Hello,

We build floor-care machines for a large household brand, which reopens our prices every year. For their next range we need a round robot vacuum and mop that finds its way with a laser scanner and a front camera. We expect 300,000 a year. It is a middle-priced product: every piece has to earn its cost, but it must not feel cheap in the hand.

It works daily in furnished homes, on hard floors and carpets, among hair, grit and water. It has to pass and turn round between chair legs 400 mm apart, and run under furniture with 105 mm of clearance; soft parts that give don't count. It should cross door sills of 15 mm, take dirt from 40 mm beyond its body along skirting boards, stay off stairs and not wet carpets. People carry it between storeys, so keep it under 4.2 kg dry.

We want 1,500 Pa of suction, room for 0.35 litre of dust and 0.2 litre of water, and three hours' run at the lowest suction. Rated power is 40 W. Our service depots stock 14.4 V packs, so keep to that voltage. The pack must meet IEC 62133-2.

It parks on our existing dock, which gives 20 V at 1 A through two sprung contacts that press upward. They are 80 mm apart, 131 mm ahead of the body's middle and 9 mm above the floor. A later version will be emptied from below through two openings in the floor, 36 by 26 mm, 140 mm apart and 38 mm behind the middle. Provide them now, closed, so that both versions share tooling.

Owners must be able to empty it, fill it and free it of hair without tools. Our repairers should reach the battery with one screwdriver.

Regards

**Design reasoning**

**1. A round body that turns on its own axle**

The body is 353 mm across. The axle lies 7 mm behind the middle and the camera's frame reaches 177.4 mm forward, so a turn on the spot sweeps 2 × 184.4 = 369 mm. A flat front would put brushes deeper into corners, but with half its width ahead of the axle its corners sweep 1.41 times the width. The 400 mm limit would then leave 283 mm, and the wheel wells alone span 292.

**2. Battery in front, water behind**

Two driven wheels and a front caster need the weight ahead of the axle. The 0.40 kg battery sits 92 mm ahead (37 kg mm). A full tank puts 0.24 kg about 130 mm behind (31 kg mm). With the pack at the rear, both would unload the caster. From front to rear come caster, battery, roller, bin, blower and tank.

**3. Wheels that cross a 15 mm sill**

Loaded, the robot weighs about 4 kg, or 40 N. Ahead of the caster the belly slopes from 15.9 to 10 mm above the floor, so a lower sill lifts the front. With the gentler slope of its flanks the edge would lie at 14.9 and catch. The 68 mm tyres then climb with a lever of √(34² − 19²) = 28 mm. At 16 N a wheel that takes 0.45 N m.

- Motor: 4 mN m through three 12:48 stages (64:1) gives about 0.2 N m at 0.3 A. With all 40 N on the wheels the climb takes 0.56, so the current limit is 0.9 A, which allows about 0.6; 0.77 A would allow only 0.51.
- Last mesh: 0.6 N m at 14.4 mm is 42 N. On teeth 5.3 wide, module 0.6, form factor 0.3, that is 44 MPa, and acetal yields at about 65. Fatigue, and the output gear's PA6, which moisture weakens, are still to be worked out.
- Bearing: a 688 ball bearing. The tyre's middle overhangs it by 9.6 mm, which about doubles the wheel's 20 N. With the mesh's 42 N it still sees under 100 N, a fraction of its static rating of nearly 600.

Each gear case is a trailing arm with 25 mm of drop. The motor lies on its pivot, so the leads hardly move. Forward traction acts 40 mm below the pivot and so presses the wheel down. A spring of about 23 N at 21.8 mm gives 9.3 N at the tyre, 53.7 mm from the pivot. If the caster took a third of the dry weight, each wheel would still carry 12 N, so at rest the arm stays on its stop.

**4. A roller that follows the floor**

The roller is 168 mm long, with four rubber vanes and rows of bristles between them. A fixed roller would lose hard floor or dig into carpet. Here the whole deck swings about a pivot 40 mm behind the roller: 8° up, or 5.6 mm, and 1.5° down. A rubber bellows joins its duct to the bin. The motor's 10 mN m through 7.5:1 gives about 0.06 N m, or 3 N at the tips. Two sprung bolts free the guard; the roller then swings down and draws off its square drive.

**5. Side brushes for the skirting**

Two brushes reach 77 mm from hubs that stand 151 mm from the middle, so they sweep 52 mm past the rim diagonally ahead, but only 21 past the flank. Three stages (37:1) turn 1.5 mN m into about 0.04 N m at 160 rpm. They click onto barbed squares and pull off by hand.

**6. Dust out of the top, water out of the back**

One rear drawer for both would save a latch, but each emptying would bring out the wet cloth. So the bin lifts out under a lid. Inside it is 184 × 52 × 48 mm, 459 ml; filter, finger grip and seal take about 55. A flap shuts the inlet when the air stops, and the filter snaps into the rear door. The blower stands behind the bin and draws from below.

The tank wraps round the blower's well. A valve closes it when it is pulled off. A small pump feeds three 0.8 mm outlets, since water that only seeps would go on wetting a floor where the robot waits. The cloth is passive: turning pads need two more drives. The price is weaker work on dried stains.

**7. The scanner within 105 mm**

A motor under the spinning head would take the place of the coils and the light link in its hollow post. It hangs beside the head instead, behind the main board, and drives by a 5:1 belt. A fixed cap covers the head at 93 mm, so furniture never touches the spinning head.

**8. Feeling and seeing**

The bumper gives 4 mm. Windows with 45° flanks turn a side knock into rearward travel, and two levers break light barriers. Six sensors look down for stairs; an ultrasonic one finds carpet, so that the robot can stop the pump and turn back while the cloth is fitted.

**9. Eight cells**

Three hours from 14.4 V × 5.2 Ah = 75 Wh allow 25 W. Four cells would last half as long. The drives and electronics take 3.6 A at their ratings and 5.9 A at peak, so the plug is rated 10 A and the fuse 8 A.

**Making 300,000 a year**

- Nearly all housings are injection moulded, with 0.6° of draft on tall walls and mostly 1.8 to 3 mm thick. ABS is the rule, PC-ABS takes knocks at bumper and top shell, and PC serves where one must see through.
- Wheel and brush gears are acetal, their first pinions and output gears PA6. Tyres, vanes and brush arms are TPE moulded over their cores.
- Louvres are slots through the flanks, so the two panels are separate and spare the chassis slides.
- One bumper window fits both sides. Arms and wheel housings are handed.
- Gaskets, felt and cloth are die cut; charging pads are stamped.
- Bought: motors, blower, pump, valve, pack, sensors, bearings, pins and screws. Thread-forming screws come in two diameters.

**Assembly and service**

1. Build wheel modules, brush drives, roller deck, scanner, bin and tank aside.
2. Fit the chassis with sensors, charging pads, caster and bumper levers.
3. Drop in brush drives, roller deck and wheel modules. The wheel housings close their pivots; then hook the springs.
4. Add ducts, blower, pump, side panels, main board, bin and tank. Leads to the moving deck and arms run slack.
5. Plug in the top and screw it on from below; then the bumper.
6. Fit battery, bottom cover, side brushes and mop.

For a new battery, unclip the mop plate, pull off the brushes and undo eight screws. The charging pads stay on the chassis, so no lead holds the cover.

**Check against the brief**

- 400 mm gap: met, 369 turning. 105 mm: met, 93.
- 4.2 kg: met on an estimate of 3.7; to be weighed.
- Skirting, 40 mm: missed beside the flank, 21; it is 52 only diagonally ahead. The controller therefore keeps the robot within 20 mm of the board. For dirt 40 mm away it also swings the nose 20° toward the board, in short steps: with hubs 121 mm out and 98 ahead of the axle, the bristles then reach 121 cos 20° + 98 sin 20° + 77 − 176.5 = 48 past the flank. That takes time, and the pick-up is to be tested; longer bristles would get under the tyres.
- Dust: met, about 0.40 litre. Water: estimated 0.24 litre, to be measured.
- Sill: to be tested. Before tyre squash and tolerances, which have yet to be added up, the bumper's screw heads clear 15 mm by only 0.5, and the cover's edge behind it by 0.9. That holds within 33° of straight ahead; met more aslant, such a sill still catches the flank, at 14.9, and the controller then backs off and turns square to it. With all 40 N on the wheels the climb needs 0.56 N m of the 0.6 that the current limit allows, and the tread must hook the edge.
- 1,500 Pa: the blower's rating, with nothing to spare for filter and ducts; at the roller, to be tested. Missed on deep carpet, where the 40 W limit can leave about 900. That stays open: it takes a thriftier blower, or the buyer's answer on which limit yields.
- 40 W: met, at a price. All ratings together make 52 W, so on deep carpet the controller slows the blower to hold 40 W. At worst that leaves the blower 10 of its 22 W, and by the fan laws about 900 Pa.
- Three hours: to be tested, at an estimated 23 W.
- 14.4 V: met. IEC 62133-2: to be tested on the bought pack, which has its own protection board.
- Dock: place met, pads 80 apart, 131 ahead. At 8.8 above the floor they press contacts that stand at 9 by only 0.2, so sure contact isn't shown: we must ask the buyer for the springs' travel, and perhaps set the pads lower. At 0.83 A a full charge takes over six hours.
- Floor openings: met, 36 × 26 mm, 140 apart and 38 behind the middle, with pressed-in blanks. The later bin needs two openings to match, so the bin's mould, not drawn yet, gets two inserts under its floor, which then give way to slides that form them. Both versions share it.
- Stairs and carpets: to be tested. The wet cloth can't lift, so the robot must keep off carpets while it mops.
- Care without tools: met for bin, tank, roller, side brushes and caster. A pressed axle would keep the caster's roller in, so the axle snaps into the fork from below, past a springy finger at each end. It pulls out by hand together with the roller, at an estimated 10 N. The driven wheels are screwed on; if hair can't be drawn from their hubs by hand, these need a catch instead.
- Battery with one screwdriver: met.
- Daily use among hair, grit and water: not shown. The life of motors, gears and seals has to be worked out and tested, against hours that the buyer has yet to name.
- Price: not costed.

design.py (build123d, millimetres) builds the pieces and their assembly, and ends with product, the parts list, where each made piece names the folder of its shop programs. Its other words: bodies: what moves as one, the first standing still; joins: how the copies of a body hold; joints: a tree, each at 0 in the pose drawn; stops: copies that meet at the end of a range; couples: gears, screws, belts and cables; followers: pushed along until they touch; rolls: how it runs on the floor; springs: their two ends; cables: drawn only; order: each copy with the way it comes from, and how far; show: about six seconds of the product at work; along: threaded on before the wire is fixed; bends: pressed aside as the other moves; limbs: a latch, tab or flap that bends as part of its piece; yearly: how many are made in a year; spec: the ratings, loads, sizes and flows of such a product; drives: what moves each axis. Part 1 of 5:

FILE: design.py
"""Round robot vacuum and mop with a laser scanner and a front camera. The front is toward -y, the robot's left is +x."""
from functools import cache
from math import acos, asin, atan2, cos, degrees, hypot, pi, radians, sin, sqrt, tan

from build123d import *


# ---------------------------------------------------------------- sizes
DRAFT, STEP_DRAFT = 0.6, 1.2  # low walls have none, unless they stand on each other
SHUT_DRAFT = 3.5  # of edges at which the halves of a mould shut on each other
THICK, WALL, THIN = 3, 2.2, 1.8
RIB = 2.6  # root of the tall walls
COVE, SMALL_COVE = 1.2, 0.8  # inside corners, about half the wall
GATE_ROOM = 0.6  # depth of the dimples that clear a neighbour's gate mark
SIDES = (1, -1)  # left, right
PILOT, CLEAR, BOSS = 2.3, 3.2, 6.4  # ST2.9 thread-forming screws
SMALL_PILOT, SMALL_CLEAR, SMALL_BOSS = 1.7, 2.4, 5  # ST2.2 thread-forming screws
PIN_FIT, FIT, SEAT_FIT = 0.03, 0.04, 0.08  # interference of pins, hubs and bearing seats; all stay as moulded, so shoulders, flats or knurls back each fit
SEAL, SEAL_GAP = 1.6, 1.1  # foam gaskets, free and fitted

# Body
BUMPER_R, SHELL_R, FLOOR_R = 176.5, 174.5, 164.5
BELLY, FLOOR_UNDER, FLOOR = 10, 19, 22
LEDGE, SKIRT, SHELL_UNDER, SHELL_TOP = 66.4, 64.5, 68.2, 71.4
DECK_HALF, DECK_UNDER, DECK_TOP, HEIGHT = 153.5, 71.6, 74.4, 93
SEAM_Y, SEAM_GAP = -69, 0.6
GAP_SLANT, SHELL_START, BUMPER_END = 28, 7.5, -2.5  # the gap between bumper and rear shell
COVER_SCREWS = [(s * x, y) for x, y in ((61.5, -130), (90, -66), (142, -53.5), (124.5, 52)) for s in SIDES]
COVER_SEAT = 12.4
SHELL_POSTS, POST_TOP = [(s * x, y) for x, y in ((76, -133), (104, -78), (134, 63)) for s in SIDES], 58.5
BULKHEAD_TOP, UNDER_RIBS = 50, 13.6
CLIFFS = [(r, s * a) for r, a in ((157.5, 17), (157.5, 79.5), (163, 117.5)) for s in SIDES]  # radius, angle from the front
PAD_X, PAD_Y, CARPET_AT = 40, -131, (-40, -117)
HOLDER_Y, HOLDER_LOW, HOLDER_FLOOR = PAD_Y - 0.5, BELLY - 0.8, 1.6
HOLDER_EARS, PAD_LEAD = [(s * 11, 13) for s in SIDES], (30.3, -130.5)
CONTACT_T, CONTACT_R, CONTACT_GRIP, CONTACT_FOLD = 0.4, 0.4, 19.2, 2  # charging pads
PORT_X, PORT_Y, PORT_W, PORT_D = 70, 38, 36, 26
LOUVRE_TURN, LOUVRES, LOUVRE_PITCH, LOUVRE_LOW, PANEL_TAB = 24, 8, 4.8, 28, 24
PANEL_SCREWS = [(165, 10), (165, 36)]  # radius, angle behind the side

# Bumper
BUMPER_TRAVEL, BUMPER_FLOAT, BUMPER_LOW, BUMPER_TOP, BUMPER_INSIDE = 4, 2.5, 18.8, 77, 170.5
WINDOW_R, WINDOW_LOW, WINDOW_TOP, WINDOW_END = 175.1, 27.6, 68.5, 84.5
STRIP_R, STRIP_ANGLES, STRIP_SEAT = 172.7, [s * a for a in (10, 37, 63.5, 83) for s in SIDES], 17.3
GUIDE_PINS = [(s * x, y) for x, y in ((95.5, -127), (151.5, -50)) for s in SIDES]
BUMPER_STOP_X = 67
BEZEL_HALF, LENS_Z, CAMERA_Y, CAMERA_SCREW = 34, 50, -157, 9.5
EYE_ANGLES, EYE_R, EYE_Z = (18, -18, -72), 172.3, 48  # two dock receivers and the wall sensor
EYE_HOLE, EYE_HOLE_Z = 6, 58  # passes a 3-way JST SH plug
LEVER_AT, LEVER_TIP, LEVER_Z, LEVER_SPRING, BARRIER_AT = (66, -141), (-24, -20.9), 38, (52, -138, -124), (41, -136.5)

# Top
TURRET_HALF, RECESS_HALF, COLLAR_HALF, COLLAR_UNDER = 38, 45.3, 56, 69.4
WINDOW_GATE = (35.2, 0)  # on the lower edge of the turret's window
COLLAR_SCREWS = [(s * 37, t * 37) for s in SIDES for t in SIDES]
BUTTON_AT, BUTTON_HALF = (-64.5, -92), 10
HINGE_X, HINGE_W, HINGE_T, HINGE_Y, HINGE_Z, LID_OPEN = 90, 15, 4.2, -77, 68, 100
LID_MAGNETS, MAGNET_D, MAGNET_T = [(s * 60, 128) for s in SIDES], 6, 1.5
FRONT_SCREWS = [(s * x, y) for x, y in ((112, -75), (72, -75), (24, -143)) for s in SIDES]
SLIDER_AT, SLIDER_TRAVEL, RESET_AT, LAMP_AT = (-64, 4), 4, (-86, 6), (-86, -4)
KEY_SCREWS, TOOL_Y = [(-46, 4), (-76, -10)], 129

# Scanner
BASE_Z, BELT_Z, BELT_D, ROTOR_R, PULLEY_R, ROTOR_TOP = 61, 65.2, 2, 25, 5, 72.5
SCAN_MOTOR_AT, HEAD_SCREW, HEAD_EARS, ANGLE_TEETH = (-35, 23), 17, 79.1, 15

# Wheels
TRACK, TYRE_R, TYRE_W, RIM_R, TREADS, TYRE_GROOVE = 233, 34, 20, 28, 20, (2.8, 4)
AXLE_Y, PIVOT_Z, ARM_X, WHEEL_DROP = 7, 40, 128, 25
WHEEL_M, PINION_T, WHEEL_T, SHIFT = 0.6, 12, 48, 0.3
WHEEL_STEP = WHEEL_M * (PINION_T + WHEEL_T) / 2
ARM_L, ARM_R, ARM_DEEP, MOTOR_SEAT = 3 * WHEEL_STEP, 17.3, 13.3, 2.6
ARM_TILT = degrees(asin((PIVOT_Z - TYRE_R) / ARM_L))
ARM_SWING = degrees(asin((PIVOT_Z - TYRE_R + WHEEL_DROP) / ARM_L)) - ARM_TILT
PIVOT_Y = AXLE_Y - ARM_L * cos(radians(ARM_TILT))
LUG_R, LUG_TURN = 22.5, 90 + ARM_TILT + ARM_SWING / 2
ARM_SCREWS = [(-12.5, 0), (45, 17), (45, -17)]
WELL, WELL_R, HOUSING_TOP = (104, 145.8, -66, 43.5), 6, 66.2
HOUSING_SCREWS = [(152.8, -4), (124, -73), (112, 50.5)]
SPRING_X, ANCHOR_Y, LUG_T, LUG_BACK, SPRING_PIN_D, SPRING_PIN_NECK = 136.8, 5.5, 4.8, 5, 3, 2
TYRE_ROOM, TYRE_SLOT = 2, (104.6, 128.4)
TOE_R, TOE_NOSE, TOE_RISE = 17.3, 1.4, 22  # the arm's toe, and its angle at full drop, where it presses the lift switch
TOE_TURN = 180 + ARM_TILT + ARM_SWING - TOE_RISE
LIFT_SWITCH_AT, LIFT_SWITCH_Z, PLUNGER_OFF, PLUNGER_TRAVEL = (118, PIVOT_Y - TOE_R * cos(radians(TOE_RISE))), 53, 4, 1

# Caster
CASTER_Y, CASTER_WELL_R, CASTER_ROOF, CASTER_BOSS = -134, 24.4, 34.5, 45  # roof and stem
TRAIL, CASTER_R, CASTER_W = 8, 12, 20

# Side brushes
BRUSH_X, BRUSH_Y, BRUSH_REACH, BRUSH_POSE = 121, -91, 77, (-40, -109)
BRUSH_M, BRUSH_T, BRUSH_LIE = 0.5, 40, 35
BRUSH_STEP = BRUSH_M * (PINION_T + BRUSH_T) / 2
BRUSH_CASE_R, BRUSH_DEEP, BRUSH_EARS = 12.6, 11, [(-16, 0), (3 * BRUSH_STEP + 16.2, 0)]
ARM_END, ARM_END_Z, DROOP, MOUND_AT = 35, 2.7, 8.5, (112, -84)

# Roller deck
ROLLER_X, ROLLER_Y, ROLLER_Z, ROLLER_L, ROLLER_R, VANES, TWIST = -5, -29, 19, 168, 19, 4, 90  # one vane to each jaw of the mould
HOOD_R, DECK_LOW, DECK_PLATE, DECK_ENDS, DECK_REAR = 22.3, 8.7, 11.4, (-93, 82), 16
DECK_PIVOT_Y, DECK_PIVOT_Z = 11, 20  # low, so that the floor's drag on the roller doesn't pull the deck down
DECK_FLOAT, DECK_SINK, BAY_HALF, BAY_FRONT = 8, 1.5, 98.5, -59
DOG, DOG_TIP = 5.6, -8.2  # the square that drives the roller; with the guard off, the roller swings 8 degrees down on it and is drawn off
ROLLER_M, ROLLER_TEETH, ROLLER_LIE, GEARBOX_DEEP = 0.8, (28, 13, 42, 12), 50, 11.6
ROLLER_GEAR_STEP, ROLLER_OUTPUT_LOW = 4.2, 4  # where the wheels of the two gears begin
GEARBOX_SCREWS, GEARBOX_MOUNTS = [(-20, -9), (39, -9), (8, 36)], [(30, -4), (30, 7)]
DUCT_HALF, DUCT_LOW, DUCT_TOP, DUCT_END = 33, 27, 47, 11
WIRE_X, WIRE_D, WIRE_Z, WIRE_ENDS = 28.3, 1.2, 2.4, (-47, -11.5)
LATCH_X, LATCH_Y, LATCH_TRAVEL, HOOKS_X, HOOK_LAP = 52.5, 3.3, 3, (-47, 37), 2.2
HOOD_FRONT, GUARD_PEGS = ROLLER_Y - HOOD_R - 0.7, [(ROLLER_X + s * 14, 6) for s in SIDES]

# Bin, air and water
BIN_HALF, BIN_FRONT, BIN_REAR, BIN_LOW, BIN_TOP, BIN_WALL = 94.4, 21, 78, 13.2, 66, 2.2
BIN_WELL = (-95.4, 95.4, 19.8, 79.2)
HANDLE_Y, HANDLE_Z, FILTER_HALF, FILTER_DEEP, FILTER_Z, OUTLET = 49.5, 68.3, 42, 11.6, (19.5, 59.5), (-34, 34, 23, 56)
MOUTH_HALF, DUCT_FLOOR, BIN_SENSOR_AT = 41, 17.8, (-60, 48)
BIN_EAR, BIN_GRIP, BIN_LIFT = (91.6, 93.8), (28, 46, 3.4), 70  # the grip: half its width, its rear end and its depth
DOOR_GAP, DOOR_SKIRT, DOOR_SEAL_AT, DOOR_PIVOT_Z, DOOR_KNUCKLE, DOOR_OPEN = 1.45, 5.6, 4.3, 15.5, (87.9, 91.9), 90
DOOR_LATCH, DOOR_LATCH_LIFT = (12, 2, 19, 34), 3  # half its width, its thickness, and how far its catch and its tip lie from the door
FLAP_PIVOT, FLAP_T, FLAP_OPEN, FLAP_PEGS = (48, 1.25), 1.2, 70, [(s * 20, 51.6) for s in SIDES]
BLOWER_AT, FAN_UNDER, FAN_DECK, BLOWER_EARS = (-2, 122), 34, 37, (20, 140, 215)
FAN_SCREWS, EXHAUST_SCREWS = [(-44.5, 112), (-40, 137)], [(112, 78), (44.5, 117.5)]
TANK_HALF, TANK_FRONT, BULGE_HALF, BULGE_REAR, TANK_SEAM, TANK_TOP, TANK_WALL, TANK_FLOOR = 125, 104, 53, 159, 24.5, 62.5, 2.3, 2.5
VALVE_X, VALVE_Z, FILL_AT, TANK_LATCH_TRAVEL, TANK_GRIP = -110, 31, (88, 128), 2.5, 50
PUMP_AT, PUMP_Z, PUMP_EAR = (VALVE_X - 4, 73), VALVE_Z - 2, 11
DRIPS, DRIP_D, DRAINS = [(x, 76.4) for x in (-62, 0, 62)], 0.8, [(0, 62.5), (0, 142)]
MANIFOLD_INLET, MANIFOLD_Z = (-44.5, 85), BELLY + 2
STRAINER_AT, STRAINER_TURN, STRAINER_SCREW, STRAINER_T, STRAINER_SEAL = (-88.5, 120), 28, 13, 3, 0.8
KEEPER_PEGS = [(s * 23.5, 164) for s in SIDES]
CLIP_X, CLIP_Y, CLOTH, CLOTH_PILE, MOP_MAGNET, MOP_SENSOR_AT = 111, 81, 4, 0.4, (108.2, 81, 15.5), (103.5, 77)
CLIP_BARB, CLIP_ARM, CLIP_SLOT, CLIP_ROOT = 0.7, 2.4, 1.6, 106

# Electrics
BATTERY_Y, BATTERY_Z, CELL_D, BATTERY_L, BATTERY_ROOF, BATTERY_LEAD_X, BATTERY_PLUG_Z = -85, 13, 18.6, 136, 51.5, 35, 38
BOARD_Z, BOARD_T = 55.5, 1.6
BOARD_SCREWS = [(s * x, y) for x, y in ((64, -116), (75, -84)) for s in SIDES]
BOARD_OUTLINE = [(82, -60), (82, -98), (69, -111), (69, -122), (51, -140)]  # the left half
SWITCH_AT, SWITCH_PINS, SWITCH_HOLE = (SLIDER_AT[0] + SLIDER_TRAVEL / 2, SLIDER_AT[1]), [(k * 4.7, 0) for k in (-1, 0, 1)], 1.6  # an SS-12D06 slide switch
SPEAKER_X, SPEAKER_Y, SPEAKER_Z = -WELL[1] - RIB + 0.1, 29, 31
KEY_OUTLINE, MODULE_AT, MODULE_SIZE = (-94, -42, -14, 14), (0, -119), (40, 26)
# Keyed sockets: the middle of the mouth on the board's edge, and its turn from facing the front
SOCKETS = {
    **{name: (x, -60, 180) for name, x in (("left wheel", 73.2), ("blower", 57.7), ("roller", 46.3), ("battery", BATTERY_LEAD_X), ("left side", 24), ("scanner", 8), ("speaker", -8), ("pump", -16),
                                           ("keys", -50), ("right side", -59.5), ("right wheel", -73.2))},
    **{name: (x, -140, 0) for name, x in (("left pad", 36), ("left front", 24), ("left eye", 10), ("camera", 0), ("right eye", -10), ("wall", -17), ("right front", -25.5), ("right pad", -36))},
    "left brush": (75.5, -104.5, 45), "right brush": (-75.5, -104.5, -45), "key board": (-56, -14, 0),
}

XZ = Plane(origin=(0, 0, 0), x_dir=(1, 0, 0), z_dir=(0, -1, 0))  # sketch x, z; its levels are -y
YZ = Plane.YZ  # sketch y, z; its levels are x


# ---------------------------------------------------------------- sketches and features
def polar(r, angle):
    return r * cos(radians(angle)), r * sin(radians(angle))


def ahead(r, angle):
    """A place by its angle from the front, toward the left."""
    return polar(r, angle - 90)


def rect(x0, x1, y0, y1, r=0):
    with BuildSketch() as s:
        with Locations(((x0 + x1) / 2, (y0 + y1) / 2)):
            RectangleRounded(abs(x1 - x0), abs(y1 - y0), r) if r else Rectangle(abs(x1 - x0), abs(y1 - y0))
    return s.sketch


def plate(w, h, r=0, at=(0, 0)):
    return rect(at[0] - w / 2, at[0] + w / 2, at[1] - h / 2, at[1] + h / 2, r)


def discs(d, *places):
    with BuildSketch() as s:
        with Locations(*(places or [(0, 0)])):
            Circle(d / 2)
    return s.sketch


def ring(outer, inner, *places):
    return discs(outer, *places) - discs(inner, *places)


def poly(*corners, r=0):
    with BuildSketch() as s:
        Polygon(*corners, align=None)
        if r:
            fillet(s.vertices(), r)
    return s.sketch


def hull(*circles):
    """The taut outline round circles (x, y, r), listed anticlockwise."""
    pairs = list(zip(circles, circles[1:] + circles[:1]))
    normals = [degrees(atan2(b[1] - a[1], b[0] - a[0]) - acos((a[2] - b[2]) / hypot(b[0] - a[0], b[1] - a[1]))) for a, b in pairs]
    on = lambda c, angle: Vector(c[:2]) + Vector(polar(c[2], angle))
    with BuildSketch() as s:
        with BuildLine():
            for (a, b), start, end in zip(pairs, normals, normals[1:] + normals[:1]):
                Line(on(a, start), on(b, start))
                ThreePointArc(on(b, start), on(b, start + (end - start) % 360 / 2), on(b, end))
        make_face()
    return s.sketch


def slot(a, b, width):
    return hull((*a, width / 2), (*b, width / 2))


def ribs(width, *runs):
    """Ribs from (x0, y0) to (x1, y1), on both sides."""
    return both(merged(*[slot(run[:2], run[2:], width) for run in runs]))


def sector(r0, r1, a0, a1):
    """Part of a ring, between two angles from the front."""
    return ring(2 * r1, 2 * r0) & poly((0, 0), *[ahead(2 * r1, a0 + (a1 - a0) * k / 4) for k in range(5)])


def squircle(half, grow=0):
    corner_r, centre = 0.78 * half, 0.188 * half
    side_r = ((half - centre) ** 2 + centre**2 - corner_r**2) / (2 * (half - centre - corner_r))
    x, y = polar(side_r + grow, degrees(atan2(centre, centre - half + side_r)))
    x += half - side_r
    with BuildSketch() as s:
        with BuildLine():
            for turn in range(0, 360, 90):
                a, b, c, d, e = (Vector(p).rotate(Axis.Z, turn) for p in ((x, -y), (half + grow, 0), (x, y), polar(centre * sqrt(2) + corner_r + grow, 45), (y, x)))
                ThreePointArc(a, b, c)
                ThreePointArc(c, d, e)
        make_face()
    return s.sketch


def grown(sketch, by):
    with BuildSketch() as s:
        add(sketch)
        offset(amount=by, kind=Kind.INTERSECTION)
    return s.sketch


def merged(*sketches):
    with BuildSketch() as s:
        for sketch in sketches:
            add(sketch)
    return s.sketch


def both(sketch):
    """A sketch and its mirror image on the other side."""
    return merged(sketch, sketch.mirror(Plane.YZ))


def around(sketch, count, start=0):
    return merged(*[Rot(0, 0, start + 360 * k / count) * sketch for k in range(count)])


def prism(sketch, a, b, draft=DRAFT, on=Plane.XY):
    """The sketch carried from level a to level b, narrowing on the way."""
    way, solids = on.z_dir * (1 if b > a else -1), []
    for face in sketch.faces():
        solid = Solid.extrude(on.offset(a) * face, way * abs(b - a))
        if draft:
            walls = [f for f in solid.faces() if abs(f.normal_at().dot(way)) < 0.5]
            solid = solid.draft(walls, Plane(on.offset(a).origin, z_dir=way), draft)
        solids.append(solid)
    return solids[0] if len(solids) == 1 else Compound(solids)


def pad(sketch, a, b, draft=DRAFT, on=Plane.XY):
    add(prism(sketch, a, b, draft if abs(b - a) > 2.9 or draft > 1 else 0, on))


def pocket(sketch, a, b, draft=DRAFT, on=Plane.XY):
    add(prism(sketch, a, b, draft if abs(b - a) > 2.9 or draft > 1 else 0, on), mode=Mode.SUBTRACT)


def edges_at(shape, level, on=Plane.XY):
    return shape.edges().filter_by(lambda edge: all(abs(on.to_local_coords(edge @ t).Z - level) < 0.01 for t in (0, 0.5, 1)))


def eased(solid, level, r, on=Plane.XY):
    """The solid with its edges at one level rounded."""
    return solid.solid().fillet(r, edges_at(solid, level, on))


def round_pocket(sketch, a, b, r):
    """A pocket whose walls run into its floor, at level b, with a radius."""
    cut(eased(prism(sketch, a, b), b, r))


def coves(walls, level, r, free):
    """Fillets at the feet of walls that rise from a level (or hang from it, if r is negative), wherever the floor is free."""
    room, ground = prism(free, level, level + 2 * r, 0), prism(plate(500, 500), level, level - r, 0)
    for outline in [face for wall in walls for face in wall.faces()]:
        stub = ground + prism(outline, level, level + 1.5 * r)
        feet = edges_at(stub, level).filter_by(lambda edge: (edge @ 0).length < 300)
        add(stub.solid().fillet(abs(r), feet) & room)


def trim(solid):
    add(solid, mode=Mode.INTERSECT)


def cut(*solids):
    add(list(solids), mode=Mode.SUBTRACT)


def holes(d, places, a, b, on=Plane.XY):
    pocket(discs(d, *places), a, b, 0, on)


def tapered(d, places, a, b, on=Plane.XY):
    """Holes that narrow from level a to level b."""
    pocket(discs(d, *places), a, b, DRAFT, on)


def seat(d, a, b, lead=0.15, at=(0, 0)):
    """A bore or, with a negative lead, a spigot: parallel from its shoulder at level a, then a lead-in to level b."""
    end = a + (2.8 if b > a else -2.8)
    return turned((0, a), (d / 2, a), (d / 2, end), (d / 2 + lead, b), (0, b), at=at)


def turned(*profile, at=(0, 0)):
    """A profile (r, z) revolved about an upright axis; its seam lies at the rear."""
    return Pos(*at) * Rot(0, 0, 90) * Solid.revolve(XZ * poly(*profile).face(), 360, Axis.Z)


def lofted(*levels, on=Plane.XY):
    """Straight blends through (sketch, level) pairs."""
    return Solid.make_loft([on.offset(level) * sketch.face().outer_wire() for sketch, level in levels], ruled=True)


@cache
def teeth(module, count, shift):
    """Involute spur teeth of 20 degrees, thinned for backlash; one tooth points along +x."""
    angle, pitch = radians(20), module * count / 2
    base, tip, root = pitch * cos(angle), pitch + module * (1 + shift), pitch - module * (1.25 - shift)
    involute = lambda a: tan(a) - a
    half = lambda r: degrees((pi / 2 + 2 * shift * tan(angle) - 0.07) / count + involute(angle) - involute(acos(base / max(r, base))))
    foot, step = max(root, base), 360 / count
    flanks = [Edge.make_three_point_arc(*[polar(r, way * half(r)) for r in (foot, (foot + tip) / 2, tip)]) for way in SIDES]
    feet = [Edge.make_line(polar(root, way * half(root)), polar(foot, way * half(foot))) for way in SIDES if foot > root]
    lands = [Edge.make_line(polar(tip, -half(tip)), polar(tip, half(tip))), Edge.make_line(polar(root, half(root)), polar(root, step - half(root)))]
    return Face(Wire([edge.rotate(Axis.Z, k * step) for k in range(count) for edge in flanks + feet + lands]))


def meshed(turn, count, other):
    """The turn of a gear of `other` teeth that lies toward +x of one with `count` teeth."""
    return 180 + 180 / other - turn * count / other


# ---------------------------------------------------------------- outlines that several pieces share
def behind(y_at_rim):
    """All that lies behind the slanted gap between bumper and shell."""
    y = lambda x: y_at_rim + (x - SHELL_R) * tan(radians(GAP_SLANT))
    return poly((-200, y(200)), (-140, y(140)), (140, y(140)), (200, y(200)), (200, 220), (-200, 220))


def rounded_ends(part, radius, r):
    """The part of a disc that lies to one side of the gap, with its two corners blended."""
    with BuildSketch() as s:
        add(discs(2 * radius + 0.4) & part)
        corners = [v for v in s.vertices() if hypot(v.X, v.Y) > radius and abs(v.X) > 170]
        fillet(corners, r)
    return s.sketch


def bulge(grow=0):
    """The blower's well, which reaches into the tank."""
    half = [(BULGE_HALF, 60), (BULGE_HALF, BULGE_REAR - 11), (22, BULGE_REAR)]
    outline = poly(*half, *[(-x, y) for x, y in half[::-1]], r=14)
    return grown(outline, grow) if grow else outline


def tank_bay(inset=0, half=TANK_HALF, ledge=0):
    shoulder = 2 * BULGE_HALF + TANK_FRONT - 30 + inset * sqrt(2)
    front = TANK_FRONT + inset
    return rect(-half, half, front, 200) - bulge(inset + ledge) - poly((front - shoulder - 1, front - 1), (shoulder - front + 1, front - 1), (40, shoulder - 40), (-40, shoulder - 40))


def bin_back(y):
    """Its y = 0 lies so far behind the bin's rear face, and leans as that does."""
    return Pos(0, BIN_REAR + y, BIN_TOP) * Rot(-DRAFT, 0, 0) * Pos(0, 0, -BIN_TOP)


def bin_front(y):
    """The same for the bin's front face, turned half round."""
    return Rot(0, 0, 180) * Pos(0, -BIN_FRONT - BIN_REAR) * bin_back(y)


def water_way(width):
    """From the manifold's inlet to the middle drip hole, and on to both sides."""
    turn = (0, MANIFOLD_INLET[1])
    return merged(slot(DRIPS[0], DRIPS[2], width), slot(DRIPS[1], turn, width), slot(turn, MANIFOLD_INLET, width))


def shaft_section(d, less=0):
    """A motor's shaft with its flat."""
    return discs(d - less) & rect(-d, (d - less) / 2 - 0.4, -d, d)


def cliff_place(r, angle):
    return Pos(*ahead(r, angle)) * Rot(0, 0, angle)


def brush_place(side):
    return Pos(side * BRUSH_X, BRUSH_Y, FLOOR) * Rot(0, 0, 270 - side * (90 - BRUSH_LIE))


def arm_place(side):
    return Plane((side * ARM_X, PIVOT_Y, PIVOT_Z), x_dir=(0, *polar(1, -ARM_TILT)), z_dir=(side, 0, 0)).location


def spot(place, x=0, y=0, z=0):
    return tuple((place * Pos(x, y, z)).position)


OVER, REARWARD, FORWARD = Rot(180, 0, 0), Rot(-90, 0, 0), Rot(90, 0, 0)  # where a piece's z points: down, to the rear, to the front
HOLDER_SCREWS = [(s * PAD_X + x, HOLDER_Y + y) for s in SIDES for x, y in HOLDER_EARS]
BRUSH_SCREWS = [spot(brush_place(s), *ear)[:2] for s in SIDES for ear in BRUSH_EARS]
LOUVRE_SCREWS = [(s * polar(*p)[0], polar(*p)[1]) for s in SIDES for p in PANEL_SCREWS]
PUMP_SCREWS = [(PUMP_AT[0] + s * PUMP_EAR, PUMP_AT[1] - 4) for s in SIDES]
ROLLER_GEAR_AT = polar(ROLLER_M * sum(ROLLER_TEETH[:2]) / 2, ROLLER_LIE)
ROLLER_MOTOR_AT = polar(ROLLER_M * sum(ROLLER_TEETH) / 2, ROLLER_LIE)
BLOWER_SCREWS = [polar(35, a) for a in BLOWER_EARS]


# ---------------------------------------------------------------- chassis and skin
def battery_notch():
    """The way for the battery's plug, through the edge of its well's roof."""
    return prism(plate(11.6, 11.6, 1.5, (BATTERY_LEAD_X, BATTERY_Y + CELL_D)), BATTERY_ROOF + 2.5, BATTERY_PLUG_Z, SHUT_DRAFT)


def make_chassis():
    x0, x1, y0, y1 = BIN_WELL
    bin_outside = rect(x0 - THICK, x1 + THICK, y0 - THICK, y1 + 2.3, 3)
    rear_rim = discs(2 * (SHELL_R - 2.7))
    battery = plate(BATTERY_L + 3, 2 * CELL_D + 2.4, 4, (0, BATTERY_Y))
    wheel_well = rect(*WELL, WELL_R)
    caster, levers = (0, CASTER_Y), [(s * LEVER_AT[0], LEVER_AT[1]) for s in SIDES]
    housings = [(s * x, y) for x, y in HOUSING_SCREWS for s in SIDES]
    spring_x, _, spring_seat = LEVER_SPRING
    floor = merged(discs(2 * FLOOR_R), rear_rim & behind(SHELL_START + 3)) - tank_bay(ledge=3.5)
    tub, blower_well = merged(bin_outside, bulge() & rect(-60, 60, y1, 200)), bulge(-3) & rect(-60, 60, y1 + 2.4, 200)
    tank_outside = tank_bay(-RIB, TANK_HALF + RIB)
    bay, mouth = rect(-BAY_HALF, BAY_HALF, BAY_FRONT, y0 - THICK - 0.1, 1), rect(-MOUTH_HALF - 1, MOUTH_HALF + 1, y1 - 2, y1 + 4)
    with BuildPart() as p:
        pad(floor, FLOOR_UNDER, FLOOR)
        # Sunk wells for the bin and the blower; the manifold lies in the corner behind the bin
        pad(tub, FLOOR_UNDER, BELLY)
        pad(bin_outside, FLOOR, SHELL_UNDER)
        pad((tank_outside - tank_bay()) & discs(2 * (SHELL_R - 4.6)), FLOOR, SHELL_UNDER)
        round_pocket(rect(*BIN_WELL, 2), SHELL_UNDER, BELLY + WALL, COVE)
        cut(prism(rect(*BIN_WELL, 2), SHELL_UNDER, BELLY + WALL) & prism(rect(DRIPS[0][0] - 3, DRIPS[2][0] + 3, y1 - 4, y1), BELLY, FLOOR_UNDER, 0))
        round_pocket(blower_well, FLOOR, BELLY + WALL, COVE)
        pocket(rect(-40, 40, y0 - 4, y0 + 2), SHELL_UNDER, DUCT_LOW - 5)
        pocket(mouth, SHELL_UNDER, DUCT_FLOOR - 2)
        pocket(both(plate(PORT_W, PORT_D, 2.5, (PORT_X, PORT_Y))), BELLY, BELLY + WALL)
        pocket(rect(-25, 25, 25, 65, 2.5), BELLY, BELLY + 0.3)
        rail = poly((y0 + 6, BELLY + 1), (y1 - 6, BELLY + 1), *[(y, BIN_LOW + (BIN_REAR - BIN_WALL - y) * tan(radians(DRAFT))) for y in (y1 - 6, y0 + 6)])
        for side in SIDES:
            pad(rail, side * 30, side * 32, 0, YZ)
        # Water way under the manifold; its three narrow holes share out each stroke of the pump
        pocket(rect(-2.6, 2.6, y1 - 2, y1 + 4), DUCT_FLOOR - 1.9, BELLY + WALL)
        pocket(water_way(4.4), BELLY + WALL, MANIFOLD_Z)
        pocket(water_way(2.2), MANIFOLD_Z, MANIFOLD_Z - 1)
        holes(DRIP_D, DRIPS, BELLY, MANIFOLD_Z)
        holes(2, DRAINS, BELLY, BELLY + WALL)
        # Bulkheads that brace the posts, and the ribs under the floor
        high = (71, -73, *SHELL_POSTS[2]), (*SHELL_POSTS[2], 111, -68), (134, 45, *SHELL_POSTS[4])
        low = (*SHELL_POSTS[4], 126.3, 102.6), (90, 80.6, 90, 102.6)
        pad(ribs(RIB, *high), FLOOR, PIVOT_Z)
        pad(ribs(RIB, *low), FLOOR, FAN_UNDER - 1)
        under = ribs(WALL, (21, -107, 21, -115), (52, -107, 52, -112), (70, -76, 96, -76), (70, -92, 100, -92), (70, -104, 98, -104), (84, -76, 84, -118), (69, -119, 84, -118))
        pad(merged(grown(battery, THICK), under - discs(17, CARPET_AT) - discs(8, *BOARD_SCREWS)), FLOOR_UNDER, UNDER_RIBS)
        # Battery well and caster well, open below
        pad(grown(battery, THICK), FLOOR, BATTERY_ROOF + 2.5)
        round_pocket(battery, UNDER_RIBS, BATTERY_ROOF, COVE)
        cut(battery_notch())
        pad(merged(discs(2 * (CASTER_WELL_R + THICK), caster), rect(-9, 9, CASTER_Y + 20, BATTERY_Y - CELL_D - 2)), FLOOR, CASTER_ROOF + THICK)
        round_pocket(discs(2 * CASTER_WELL_R, caster), FLOOR_UNDER, CASTER_ROOF, COVE)
        pad(discs(10, caster), CASTER_ROOF + THICK, CASTER_BOSS)
        holes(5.2, [caster], CASTER_ROOF, CASTER_BOSS)
        # Roller bay and wheel wells; their walls are the lower halves of the pivots
        pocket(bay, FLOOR_UNDER, FLOOR)
        pad(both(grown(wheel_well, RIB) - wheel_well), FLOOR, PIVOT_Z)
        pocket(both(rect(WELL[0] + 0.3, WELL[1] - 0.3, PIVOT_Y - 11, WELL[3] - 0.3, WELL_R)), FLOOR_UNDER, FLOOR)
        pad(ribs(BOSS, (*COVER_SCREWS[4], WELL[1] - 1, PIVOT_Y - 12)), FLOOR_UNDER, FLOOR - 1)
        pad(both(rect(WELL[0] - RIB, WELL[0] + 0.3, DECK_PIVOT_Y - 6, DECK_PIVOT_Y + 6)), FLOOR_UNDER, DECK_PIVOT_Z - 5.8)
        pocket(both(rect(BAY_HALF - 1, WELL[0] - RIB, DECK_PIVOT_Y - 5.5, DECK_PIVOT_Y + 5.5)), FLOOR_UNDER, FLOOR)
        cut(*pivot_seats(1), *pivot_seats(-1), deck_seat(1), deck_seat(-1))
        # Front wall behind the bumper, with the two ribs that stop it
        front = lambda a0, a1: sector(FLOOR_R - THICK, FLOOR_R - 0.1, a0, a1)
        pad(merged(front(-22, 22), rect(-9, 9, -FLOOR_R + 2, CASTER_Y - CASTER_WELL_R - 1)), FLOOR, 29)
        pad(both(merged(front(22, 48), front(76, 90))), FLOOR, LEDGE)
        pad(both(front(57.5, 64)), FLOOR, BULKHEAD_TOP)
        stop = rect(BUMPER_STOP_X - 1.6, BUMPER_STOP_X + 1.6, -190, 0) & discs(2 * BUMPER_INSIDE + 0.1, (0, BUMPER_TRAVEL))
        pad(both(stop - discs(2 * (FLOOR_R - 2))), FLOOR, BULKHEAD_TOP + 10)
        # Fillets at the feet of the walls, but for where a piece stands on the floor or moves close by
        wells = merged(grown(rect(*BIN_WELL, 2), 1), grown(battery, 1), discs(2 * CASTER_WELL_R + 2, caster), both(grown(wheel_well, 1)), grown(blower_well, 1), grown(mouth, 1), tank_bay(-1, TANK_HALF + 1))
        units = merged(*[cliff_place(*c) * plate(31, 7.6) for c in CLIFFS], plate(9, 9, 0, MOP_SENSOR_AT), discs(15.6, CARPET_AT), plate(6, 29, 0, (SPEAKER_X, SPEAKER_Y)))
        brush_cases = merged(*[slot(spot(brush_place(s))[:2], spot(brush_place(s), 3 * BRUSH_STEP)[:2], 2 * BRUSH_CASE_R + 0.6) for s in SIDES])
        ways = merged(bay, both(rect(BAY_HALF - 1, WELL[0], DECK_PIVOT_Y - 6, DECK_PIVOT_Y + 6)), rect(-BAY_HALF + 2, BAY_HALF - 2, BAY_FRONT - 2, y0 + 2), *[plate(12, 10, 0, (x, y + BUMPER_TRAVEL / 2)) for x, y in GUIDE_PINS])
        walls = bin_outside, tank_outside, grown(battery, THICK), discs(2 * (CASTER_WELL_R + THICK), caster), both(grown(wheel_well, RIB)), *[ribs(RIB, run) for run in high + low]
        coves(walls, FLOOR, COVE, discs(2 * (SHELL_R - 5)) - wells - units - brush_cases - ways)
        coves([front(-90, 90)], FLOOR, COVE, both(merged(*[sector(150, FLOOR_R - 1, *span) for span in ((4, 11), (23, 33), (58, 63.5), (85.5, 89.5))])))
        coves([tub], FLOOR_UNDER, -COVE, floor - wells - rect(-200, 200, -200, 69))
        coves([grown(battery, THICK)], FLOOR_UNDER, -COVE, floor - wells - discs(2 * CASTER_WELL_R + 4.4, caster) - rect(-200, 200, BAY_FRONT - 1.8, 200))
        # Windows of the guide pins: flanks of 45 degrees centre the bumper, and turn a knock from the side rearward
        corners = [(0, 0), (BUMPER_FLOAT, BUMPER_FLOAT), (BUMPER_FLOAT, BUMPER_TRAVEL + 0.3), (-BUMPER_FLOAT, BUMPER_TRAVEL + 0.3), (-BUMPER_FLOAT, BUMPER_FLOAT)]
        window = hull(*[(*at, 1.95) for at in corners])
        pocket(merged(*[Pos(*at) * window for at in GUIDE_PINS]), FLOOR_UNDER, FLOOR)
        # Sensor windows, and ways for the charging leads that pass their JST PH plugs
        pocket(merged(*[cliff_place(*c) * plate(24.2, 6.2, 0.5) for c in CLIFFS], discs(13.2, CARPET_AT), both(plate(5, 7, 0.8, PAD_LEAD))), FLOOR_UNDER, FLOOR)
        pad(both(plate(15.2, 8.4, 1, BARRIER_AT) - plate(12.2, 5.2, 0, BARRIER_AT)), FLOOR, FLOOR + 2.8)
        # Bumper levers: pivot posts and spring seats
        pad(discs(8, *levers), FLOOR, LEVER_Z)
        pad(discs(5, *levers), LEVER_Z, LEVER_Z + 4.2, 0)
        pocket(discs(4.4, *levers), FLOOR_UNDER, LEVER_Z - 5)
        holes(SMALL_PILOT, levers, LEVER_Z - 3.5, LEVER_Z + 4.2)
        pad(both(plate(9.6, 6, 0, (spring_x, spring_seat - 1)) - plate(5.4, 6, 0, (spring_x, spring_seat - 3.2))), FLOOR, LEVER_Z + 5)
        # Posts and bosses
        pad(discs(11, *SHELL_POSTS), FLOOR, POST_TOP)
        pocket(discs(7.4, *SHELL_POSTS), FLOOR_UNDER, POST_TOP - 2)
        holes(CLEAR, SHELL_POSTS, POST_TOP - 2, POST_TOP)
        pad(discs(BOSS, *COVER_SCREWS), FLOOR_UNDER, COVER_SEAT + THIN)
        holes(PILOT, COVER_SCREWS, BELLY, FLOOR)
        pad(both(housing_ties(2.4) - grown(wheel_well, 1.5)), FLOOR, PIVOT_Z - 1)
        for places, foot, root, top in ((housings, FLOOR_UNDER, FLOOR, PIVOT_Z), (BOARD_SCREWS, FLOOR_UNDER, FLOOR, BOARD_Z), (EXHAUST_SCREWS[:1], FLOOR_UNDER, FLOOR, FAN_UNDER),
                                        (FAN_SCREWS + EXHAUST_SCREWS[1:], BELLY, BELLY + WALL, FAN_UNDER)):
            pad(discs(7, *places), root, top)
            pocket(discs(3.8, *places), foot, top - 11)
            tapered(PILOT + 0.1, places, top, top - 9.5)
        for places, top in ((BRUSH_SCREWS, FLOOR + BRUSH_DEEP - 2), (LOUVRE_SCREWS, PANEL_TAB), (PUMP_SCREWS, PUMP_Z), (HOLDER_SCREWS, FLOOR + 2.8)):
            pad(discs(SMALL_BOSS, *places), FLOOR, top)
            holes(SMALL_PILOT, places, FLOOR_UNDER, top)
        holes(11.3, [(s * BRUSH_X, BRUSH_Y) for s in SIDES], FLOOR_UNDER, FLOOR)
        # Seat of the water nozzle
        pocket(plate(13.6, 6, 0, (VALVE_X, TANK_FRONT - 1)), SHELL_UNDER, VALVE_Z - 6.5)
    return p.part


def housing_ties(width):
    """From each screw of the left wheel housing to the wall of its well."""
    nearest = lambda x, y: (min(max(x, WELL[0] + 4), WELL[1] - 4), min(max(y, WELL[2] + 4), WELL[3] - 4))
    return merged(*[slot(at, nearest(*at), width) for at in HOUSING_SCREWS])


def pivot_seats(side):
    """Bores for the wheel arm's two trunnions, split between chassis and wheel housing."""
    bore = lambda d, x: prism(discs(d, (PIVOT_Y, PIVOT_Z)), side * (x - 3.5), side * (x + 2), 0, YZ)
    return bore(28.3, WELL[0]), bore(8.3, WELL[1] + 2)


def deck_seat(side, r=3.65):
    """The slot for a trunnion of the roller deck; a tongue of the wheel housing shuts it."""
    y, z = DECK_PIVOT_Y, DECK_PIVOT_Z
    outline = merged(discs(2 * r, (y, z)), poly((y - r, z), (y + r, z), (y + r + 0.3, PIVOT_Z + 1), (y - r - 0.3, PIVOT_Z + 1)))
    return prism(outline, side * (WELL[0] - 3.5), side * (WELL[0] + 2), 0, YZ)


def cover_skin(inset):
    """The belly as a solid: a dish with a mound round each side brush."""
    dish = turned((0, BELLY + inset), (150, BELLY + inset), (SHELL_R - 1 - inset, 17.4 + inset * 0.4), (SHELL_R - 1 - inset, 18.8 + inset), (0, 18.8 + inset))
    rim = turned((0, 0), (161.5 - inset, 0), (165.2 - inset, 18.5 + inset), (0, 18.5 + inset))
    mound = [(0, 7.6 + inset), (20, 7.6 + inset), (29, 8.3 + inset), (34.5 - inset / 2, 9.7 + inset * 0.9), (37 - inset, 12 + inset / 2), (38.5 - inset, 18 + inset), (0, 18 + inset)]
    return dish.fuse(*[turned(*mound, at=(s * MOUND_AT[0], MOUND_AT[1])) & rim for s in SIDES])


def pad_outline(half_w, half_h, r):
    """A charging pad, or its holder: hollow along the rear edge."""
    return plate(2 * half_w, 2 * half_h, r) - discs(36, (0, half_h + 16))


def make_bottom_cover():
    hubs, caster = [(s * BRUSH_X, BRUSH_Y) for s in SIDES], (0, CASTER_Y)
    opening = merged(rect(-BAY_HALF, BAY_HALF, BAY_FRONT, 90, 1.5), rect(-TANK_HALF, TANK_HALF, 71.3, 200, 2))
    holders = merged(*[Pos(s * PAD_X, HOLDER_Y) * pad_outline(14.2, 9.2, 2.7) for s in SIDES])
    hub_floor = HUB_TOP - 0.3
    with BuildPart() as p:
        add(cover_skin(0))
        cut(cover_skin(THICK))
        # At the front the edge bends up, so that it clears a sill of 15
        front = prism(sector(150, 170, -33, 33), 5, 22, 0)
        add(turned((152, 12), (167, 17.1), (167, 18.5), (152, 13)) & front)
        cut(turned((155, 9), (167, 9), (167, 16.6), (155, 11.2)) & front)
        pocket(rect(-190, 190, -190, 60) - behind(SHELL_START) - discs(2 * 165.5), 0, 22, 0)
        # Collars round the roller bay, the caster and the brush hubs
        pad(rect(-BAY_HALF - 1.6, BAY_HALF + 1.6, BAY_FRONT - 1.6, 68, 3), BELLY + 0.5, 18.8)
        pad(discs(2 * CASTER_WELL_R + 3.6, caster) & discs(2 * 149), BELLY + 1, 18.8)
        pad(discs(33, *hubs) & discs(2 * 161), 8.5, 16)
        pad(discs(30, *hubs) & discs(2 * 165.3), hub_floor, hub_floor + 1.6)
        pocket(opening, 18.8, 0)
        pocket(both(rect(BAY_HALF - 1, BAY_HALF + 3, DECK_PIVOT_Y - 5.6, DECK_PIVOT_Y + 5.6)), 18.8, DECK_PIVOT_Z - 5.6)
        pocket(discs(2 * CASTER_WELL_R + 0.2, caster), 18.8, 0)
        # Wells of the brush hubs, each with a ring that keeps hair from the spindle
        pocket(discs(29.2, *hubs), 19, hub_floor + 1.6)
        pocket(discs(29.4, *hubs), 0, hub_floor)
        pad(discs(17, *hubs), hub_floor, hub_floor - 2.8)
        pocket(discs(14.7, *hubs), 9, 16)
        pocket(both(merged(rect(WELL[0], WELL[1], -40, 27), rect(WELL[0], ARM_X, -40, WELL[3])) - rect(100, 126.8, -41, -37.5)), 20, 0)
        pocket(merged(*[cliff_place(r + 1, a) * plate(28, 9.6 if abs(a) > 20 else 11, 2.5) for r, a in CLIFFS]), 20, 0)
        pocket(merged(discs(13.6, CARPET_AT), discs(3.2, (-109.5, 53), (-109.5, 63))), 14, 0)
        pocket(holders, 19, 5)  # the charging pads stay on the chassis when the cover comes off
        pad(discs(9.4, *COVER_SCREWS), BELLY + 1, COVER_SEAT + THIN)
        pad(discs(9.4, *COVER_SCREWS[2:4]), BELLY + 1, BELLY + 0.5)  # these two stand on the mounds' floor
        pocket(discs(6.2, *COVER_SCREWS), 6, COVER_SEAT)
        holes(CLEAR, COVER_SCREWS, COVER_SEAT, 16)
    return p.part


def make_port_blank():
    # Eight crush ribs grip the port's wall
    rib, crush = 1, 0.1
    x, y = PORT_W / 2 + crush - rib, PORT_D / 2 + crush - rib
    ribs = [(sx * dx, sy * dy) for dx, dy in ((x, PORT_D / 4), (PORT_W / 4, y)) for sx in SIDES for sy in SIDES]
    with BuildPart() as p:
        pad(plate(PORT_W - 0.3, PORT_D - 0.3, 2.4), 0, WALL)
        chamfer(p.edges().group_by(Axis.Z)[0], 0.4)
        add([turned((0, 0.4), (rib - 0.3, 0.4), (rib, 1), (rib, WALL), (0, WALL), at=at) for at in ribs])
        pad(plate(PORT_W + 3, PORT_D + 3, 4), WALL, BIN_LOW - BELLY)
        pocket(plate(PORT_W - 4, PORT_D - 4, 1), BIN_LOW - BELLY, THIN)
    return p.part


def make_pad_holder():
    with BuildPart() as p:
        pad(pad_outline(14, 9, 2.5), FLOOR_UNDER, HOLDER_LOW)
        pad(merged(*[slot((x, y - 4), (x, y), 6) for x, y in HOLDER_EARS]), FLOOR_UNDER, FLOOR_UNDER - 2)
        pocket(plate(25, 15, 1) - discs(39, (0, 25)), FLOOR_UNDER, HOLDER_LOW + HOLDER_FLOOR)
        pocket(both(plate(1.2, 6, 0, (CONTACT_GRIP / 2 - 0.1, PAD_Y - 1 - HOLDER_Y))), HOLDER_LOW, HOLDER_LOW + HOLDER_FLOOR)
        holes(SMALL_CLEAR, HOLDER_EARS, FLOOR_UNDER - 2, FLOOR_UNDER)
    return p.part

def make_charging_pad(folded=True):
    """Its two tabs pass through the holder's floor and are folded over inside."""
    half, inner_face = CONTACT_GRIP / 2, CONTACT_T + HOLDER_FLOOR
    fold = half + CONTACT_T + CONTACT_FOLD
    with BuildPart() as p:
        pad(pad_outline(half - CONTACT_R, 5.5, 0), 0, CONTACT_T)
        inside = rect(-half, half, CONTACT_T, 20, CONTACT_R)
        tabs = (grown(inside, CONTACT_T) - inside) & both(rect(half - CONTACT_R, 20, -1, inner_face + CONTACT_T + (0 if folded else CONTACT_FOLD)))
        pad(merged(tabs, both(rect(half, fold, inner_face, inner_face + CONTACT_T))) if folded else tabs, -1.5, 3.5, 0, XZ)
    return p.part


def make_louvred_panel():
    """The left one, lying about +x."""
    flat = Rot(0, 0, -LOUVRE_TURN)
    span = flat * (behind(SHELL_START) & rect(TANK_HALF + 0.2, 200, -20, 200))
    start = spot(flat, SHELL_R, SHELL_START)
    bolts = [polar(r, a - LOUVRE_TURN) for r, a in PANEL_SCREWS]
    with BuildPart() as p:
        add(turned((SHELL_R - 0.2, FLOOR_UNDER), (SHELL_R, SKIRT), (SHELL_R - WALL, SKIRT), (SHELL_R - WALL - 0.2, FLOOR_UNDER)) & prism(span, FLOOR_UNDER, SKIRT, 0))
        pad(poly((140, start[1] - 5), (start[0], start[1] - 5), (start[0], start[1] + 2.4), (140, start[1] + 0.4)) & span & ring(2 * SHELL_R - 1, 2 * FLOOR_R + 1), FLOOR_UNDER, SKIRT, 0)
        fillet(p.edges().filter_by(Axis.Z).sort_by_distance((*start[:2], 40))[0], 1.5)
        pocket(merged(*[slot((-55.5, z), (53, z), 2.2) for z in [LOUVRE_LOW + k * LOUVRE_PITCH for k in range(LOUVRES)]]), 180, 150, 0, YZ)
        pad(ring(2 * SHELL_R - 2.6, 2 * (SHELL_R - WALL - 1.6)) & merged(*[rect(150, 180, y - 0.8, y + 0.8) for y in (-28, 0, 26)]), PANEL_TAB, SKIRT - 1, 0)
        pad(ring(2 * SHELL_R - 2.6, 2 * (SHELL_R - WALL - 1.9)) & rect(150, 180, -52, 52), SKIRT - 1.5, SKIRT, 0)
        pad(ring(2 * (SHELL_R - WALL), 2 * (SHELL_R - WALL - 1.9)) & rect(150, 180, -52, 52), SKIRT, SKIRT + 2.5)  # tongue behind the top shell
        for x, y in bolts:
            tab = prism(plate(8, 2.25, 0, (y, PANEL_TAB + 1)), x + 12, x - 3, on=YZ)
            add(tab & prism(discs(2 * SHELL_R - 2) - hull((x - 6, y, 1.35), (x, y, SMALL_CLEAR / 2)), FLOOR, 30, 0))
    return p.part


def other_hand(part, about=Plane.YZ):
    with BuildPart() as p:
        add(part.mirror(about))
    return p.part


def make_left_panel():
    return make_louvred_panel()


def make_right_panel():
    return other_hand(make_louvred_panel(), Plane.XZ)


def deck_stop_height():
    """How high the roller gearbox's crown rises."""
    y, z = ROLLER_Y + ROLLER_MOTOR_AT[0] - DECK_PIVOT_Y, ROLLER_Z + ROLLER_MOTOR_AT[1] - DECK_PIVOT_Z
    return DECK_PIVOT_Z - y * sin(radians(DECK_FLOAT)) + z * cos(radians(DECK_FLOAT)) + 14.5


def button_opening():
    """It runs into the turret's opening, under the front panel"""
    x, y = BUTTON_AT
    return merged(Pos(x, y) * squircle(BUTTON_HALF, 1.35), rect(x, x + 2 * BUTTON_HALF, y - 2, y + 9))


def collar_gate_room():
    return plate(2 * (0.2 + GATE_ROOM), 5, 0.5, (COLLAR_HALF, SEAM_Y))


def make_top_shell():
    turret = Pos(0, SEAM_Y)
    ears = [(x, y + SEAM_Y) for x, y in COLLAR_SCREWS]
    hinge = lambda half, y0, y1: both(rect(HINGE_X - half, HINGE_X + half, y0, y1))
    with BuildPart() as p:
        # Dished rear rim, raised middle and the ledge under the bumper
        add(turned((0, SKIRT), (SHELL_R, SKIRT), (SHELL_R - 0.1, 71), (172.4, 74.6), (171.6, 75), (169.3, 75), (161, SHELL_TOP), (0, SHELL_TOP)))
        trim(prism(rounded_ends(behind(SHELL_START), SHELL_R, 1.5), SKIRT, 80))
        pad(discs(2 * (FLOOR_R - 0.5)), LEDGE, LEDGE + 2)
        pad(squircle(DECK_HALF, -0.6), LEDGE + 2, SHELL_TOP)
        room = turned((0, SKIRT), (SHELL_R - 2.1, SKIRT), (SHELL_R - 2.2, 70.5), (171, 72.4), (169.8, 72.4), (161.9, SHELL_UNDER), (0, SHELL_UNDER))
        cut(room & prism(behind(SHELL_START + 2.3), SKIRT, 80))
        pocket(squircle(DECK_HALF, -2.6), SKIRT, SHELL_UNDER)
        cut(lofted((plate(40, 6, 2.9, (0, 157)), 70.2), (plate(62, 21, 10.4, (0, 157)), 75.5)))  # finger scoop behind the lid
        pocket(rect(*BIN_WELL, 2), SHELL_UNDER, SHELL_TOP)
        cut(*[prism(discs(2 * (TYRE_R + TYRE_ROOM), (AXLE_Y, TYRE_R)), s * TYRE_SLOT[0], s * TYRE_SLOT[1], 0, YZ) for s in SIDES])  # arches over the tyres
        # Ribs
        runs = ((0, -133, *SHELL_POSTS[0]), (*SHELL_POSTS[0], 118, -88), (*SHELL_POSTS[0], 80, -80), (102, 63, 144, 63), (0, 91, 124, 91), (116, 50, 116, 98), (20, 84, 20, 115), (58, 84, 58, 108),
                (25, -9, 25, 14), (0, 14, 25, 14), (66, 122, 96, 122))
        pad(ribs(THIN, *runs), SHELL_UNDER, SHELL_UNDER - THICK)
        # Turret opening, with four sunk ears for the scanner
        pad(discs(15, *ears), SHELL_UNDER, 65.6)
        pocket(turret * squircle(COLLAR_HALF, 0.2), SHELL_TOP, 67.4)
        pocket(collar_gate_room(), SHELL_TOP, SHELL_UNDER)
        holes(SMALL_CLEAR, ears, 60, 70)
        # Lid hinges: slots, and open seats that the front panel caps
        pad(hinge(HINGE_W / 2 + 5, HINGE_Y - 4, HINGE_Y + 4), SHELL_UNDER, HINGE_Z - 3.9)
        pocket(hinge(HINGE_W / 2 + 3.3, HINGE_Y - 1.95, HINGE_Y + 1.95), SHELL_TOP, HINGE_Z - 1.9)
        pocket(hinge(HINGE_W / 2 + 0.3, HINGE_Y - 6, HINGE_Y + 28), SHELL_TOP, 60)
        pad(discs(MAGNET_D + 3, *LID_MAGNETS), SHELL_TOP, DECK_UNDER)
        holes(MAGNET_D + 0.2, LID_MAGNETS, DECK_UNDER, DECK_UNDER - MAGNET_T - 0.1)
        # Recesses for the cleaning tool and the power slider
        for outline, bottom in ((plate(90, 26, 3, (0, TOOL_Y)), 65), (plate(18.4 + SLIDER_TRAVEL, 11.6, 1.5, SWITCH_AT), 68)):
            pad(grown(outline, THIN), SHELL_UNDER, bottom - THIN)
            pocket(outline, SHELL_TOP, bottom)
        pocket(plate(7.4 + SLIDER_TRAVEL, 7.4, 1, SWITCH_AT), 66, 68)
        pocket(button_opening(), SHELL_TOP, SHELL_UNDER)
        pocket(merged(discs(4.6, RESET_AT), discs(2.4, LAMP_AT)), SHELL_UNDER, SHELL_TOP)
        # Bosses, cups for the front panel's screws, posts on the lift switches, and the roller deck's upper stop
        pad(both(plate(3, 3, 0, (LIFT_SWITCH_AT[0] + 2.5, LIFT_SWITCH_AT[1]))), SHELL_UNDER, LIFT_SWITCH_Z + 6.55)
        pad(discs(BOSS, *SHELL_POSTS), SHELL_UNDER, POST_TOP)
        tapered(PILOT + 0.1, SHELL_POSTS, POST_TOP, SHELL_UNDER)
        pad(discs(SMALL_BOSS, *KEY_SCREWS), SHELL_UNDER, BOARD_Z + BOARD_T)
        tapered(SMALL_PILOT + 0.1, KEY_SCREWS, BOARD_Z + BOARD_T, SHELL_UNDER - 2)
        pad(discs(9, *FRONT_SCREWS), SHELL_UNDER, 64.9)
        pocket(discs(SMALL_BOSS + 0.5, *FRONT_SCREWS), SHELL_TOP, 66.5)
        holes(SMALL_CLEAR, FRONT_SCREWS, 60, 67)
        pad(plate(1.8, 12, 0, (DECK_ENDS[1] + GEARBOX_DEEP - 1, ROLLER_Y + ROLLER_MOTOR_AT[0] + 4)), SHELL_UNDER, deck_stop_height())
    return p.part


def deck(y0, y1):
    with BuildPart() as p:
        pad(squircle(DECK_HALF), DECK_UNDER, DECK_TOP)
        chamfer(p.edges().group_by(Axis.Z)[-1], 0.5)
        trim(prism(rect(-170, 170, y0, y1) - Pos(0, SEAM_Y) * squircle(RECESS_HALF), 70, 76, 0))
    return p.part


def make_front_panel():
    with BuildPart() as p:
        add(deck(-170, SEAM_Y - SEAM_GAP / 2))
        pocket(Pos(*BUTTON_AT) * squircle(BUTTON_HALF, 0.25), DECK_UNDER, DECK_TOP)
        pad(discs(SMALL_BOSS, *FRONT_SCREWS), DECK_UNDER, 66.5)
        holes(SMALL_PILOT, FRONT_SCREWS, 66.5, DECK_UNDER + 0.6)
        pad(both(merged(*[plate(2.4, 3.5, 0, (HINGE_X + s * (HINGE_W / 2 + 1.8), HINGE_Y)) for s in SIDES])), DECK_UNDER, HINGE_Z + 1.9)
    return p.part


def make_lid():
    edge = SEAM_Y + SEAM_GAP / 2
    with BuildPart() as p:
        add(deck(edge, 170))
        pocket(poly((edge - 0.5, DECK_UNDER), (edge + 1.5, DECK_UNDER), (edge, DECK_TOP - 0.5), (edge - 0.5, DECK_TOP - 0.5)), -170, 170, 0, YZ)
        pad(discs(2.4, *[(s * HINGE_X, HINGE_Y + 21) for s in SIDES]), DECK_UNDER, DECK_UNDER - 1.8)
        holes(MAGNET_D + 0.2, LID_MAGNETS, DECK_UNDER, DECK_UNDER + MAGNET_T)
    return p.part


def make_lid_hinge():
    """A gooseneck about its pivot; x points to the rear, y up."""
    rise, reach = DECK_UNDER - HINGE_Z, SEAM_Y - SEAM_GAP / 2 - HINGE_Y
    lie = degrees(atan2(rise, reach) - asin(HINGE_T / 2 / hypot(rise, reach))) - LID_OPEN
    neck = sector(10.4, 10.4 + HINGE_T, lie + 90, 125) & rect(0, 20, -20, rise)
    outline = merged(neck, slot((0, 0), polar(10.2 + HINGE_T / 2, lie), HINGE_T), discs(HINGE_T + 0.6), rect(11, 26, rise - 3.5, rise))
    with BuildPart() as p:
        for side in SIDES:
            pad(outline, 0, side * HINGE_W / 2)
            pad(discs(3.6), side * HINGE_W / 2, side * (HINGE_W / 2 + 2.9))
        pocket(plate(2.6, 4, 0, (21, rise)), -1.3, HINGE_W / 2, 0)
    return p.part


def make_start_button():
    with BuildPart() as p:
        pad(squircle(BUTTON_HALF), 69.8, DECK_TOP)
        chamfer(p.edges().group_by(Axis.Z)[-1], 0.4)
        pad(squircle(BUTTON_HALF, 0.9), 69.8, DECK_UNDER - 0.3, STEP_DRAFT)  # rim under the front panel
        pocket(squircle(BUTTON_HALF, -1.4), 69.8, DECK_TOP - 1.6)
        pad(discs(6.2), DECK_TOP - 1.6, 63)
        holes(3.5 - PIN_FIT, [(0, 0)], 63, 66)
        tapered(2.6, [(0, 0)], 66, DECK_TOP - 1.6)
    return p.part


def make_reset_plunger():
    with BuildPart() as p:
        pad(discs(6), 63, SHELL_UNDER - 0.3)  # shut in under the top shell
        pad(discs(4), SHELL_UNDER - 0.3, SHELL_TOP)
        holes(3.5 - FIT, [(0, 0)], 63, 66)
    return p.part


def make_power_slider():
    with BuildPart() as p:
        pad(plate(18, 11, 1.2), 68.2, 70.4)
        pad(plate(2.4, 10, 0.6), 70.4, SHELL_TOP)
        pad(plate(6.6, 6.6, 1), 68.2, 65.4)
        pocket(plate(4 - FIT, 4 - FIT), 65.4, 68.3, 0)
    return p.part


def make_cleaning_tool():
    with BuildPart() as p:
        pad(rect(-41, 29, -10, 10, 2.5), 0, 5.6)
        pocket(rect(-30.5, 22, -8.2, 8.2, 1), 0, 3.8)
        pocket(merged(poly((-36, -11), (-32.5, -11), (-35.5, 2), (-37.5, 2)), slot((17, -4), (17, 4), 2.4)), 5.6, 0)
        pocket(rect(-39.2, -32, 3.6, 8.2, 1), 0, 3.8)
        pad(merged(*[rect(28, 41, y - 0.7, y + 0.7) for y in (-7.5, -4.5, -1.5, 1.5, 4.5, 7.5)]), 0, 2.5)
        pocket(rect(23.8, 27.2, -8.2, 8.2), 0, 3.8)
    return p.part


# ---------------------------------------------------------------- bumper
def in_front(y_at_rim=BUMPER_END):
    return rect(-190, 190, -190, 30) - behind(y_at_rim)


def side_corners(inset, r):
    """The rounded ends of the windows, seen from the side."""
    return prism(rect(-200, ahead(BUMPER_R, WINDOW_END)[1] - inset, WINDOW_LOW + inset, WINDOW_TOP - inset, r), -190, 190, 0, YZ)


def bumper_ends_inside():
    """The inside of the two end walls leans, for the halves of the mould shut along it"""
    return turned((0, BUMPER_LOW), (175, BUMPER_LOW), (174.45, WINDOW_LOW - 0.4), (173.4, WINDOW_LOW - 0.4), (BUMPER_INSIDE - 0.4, 74.7), (161, 70.9), (0, 70.9))
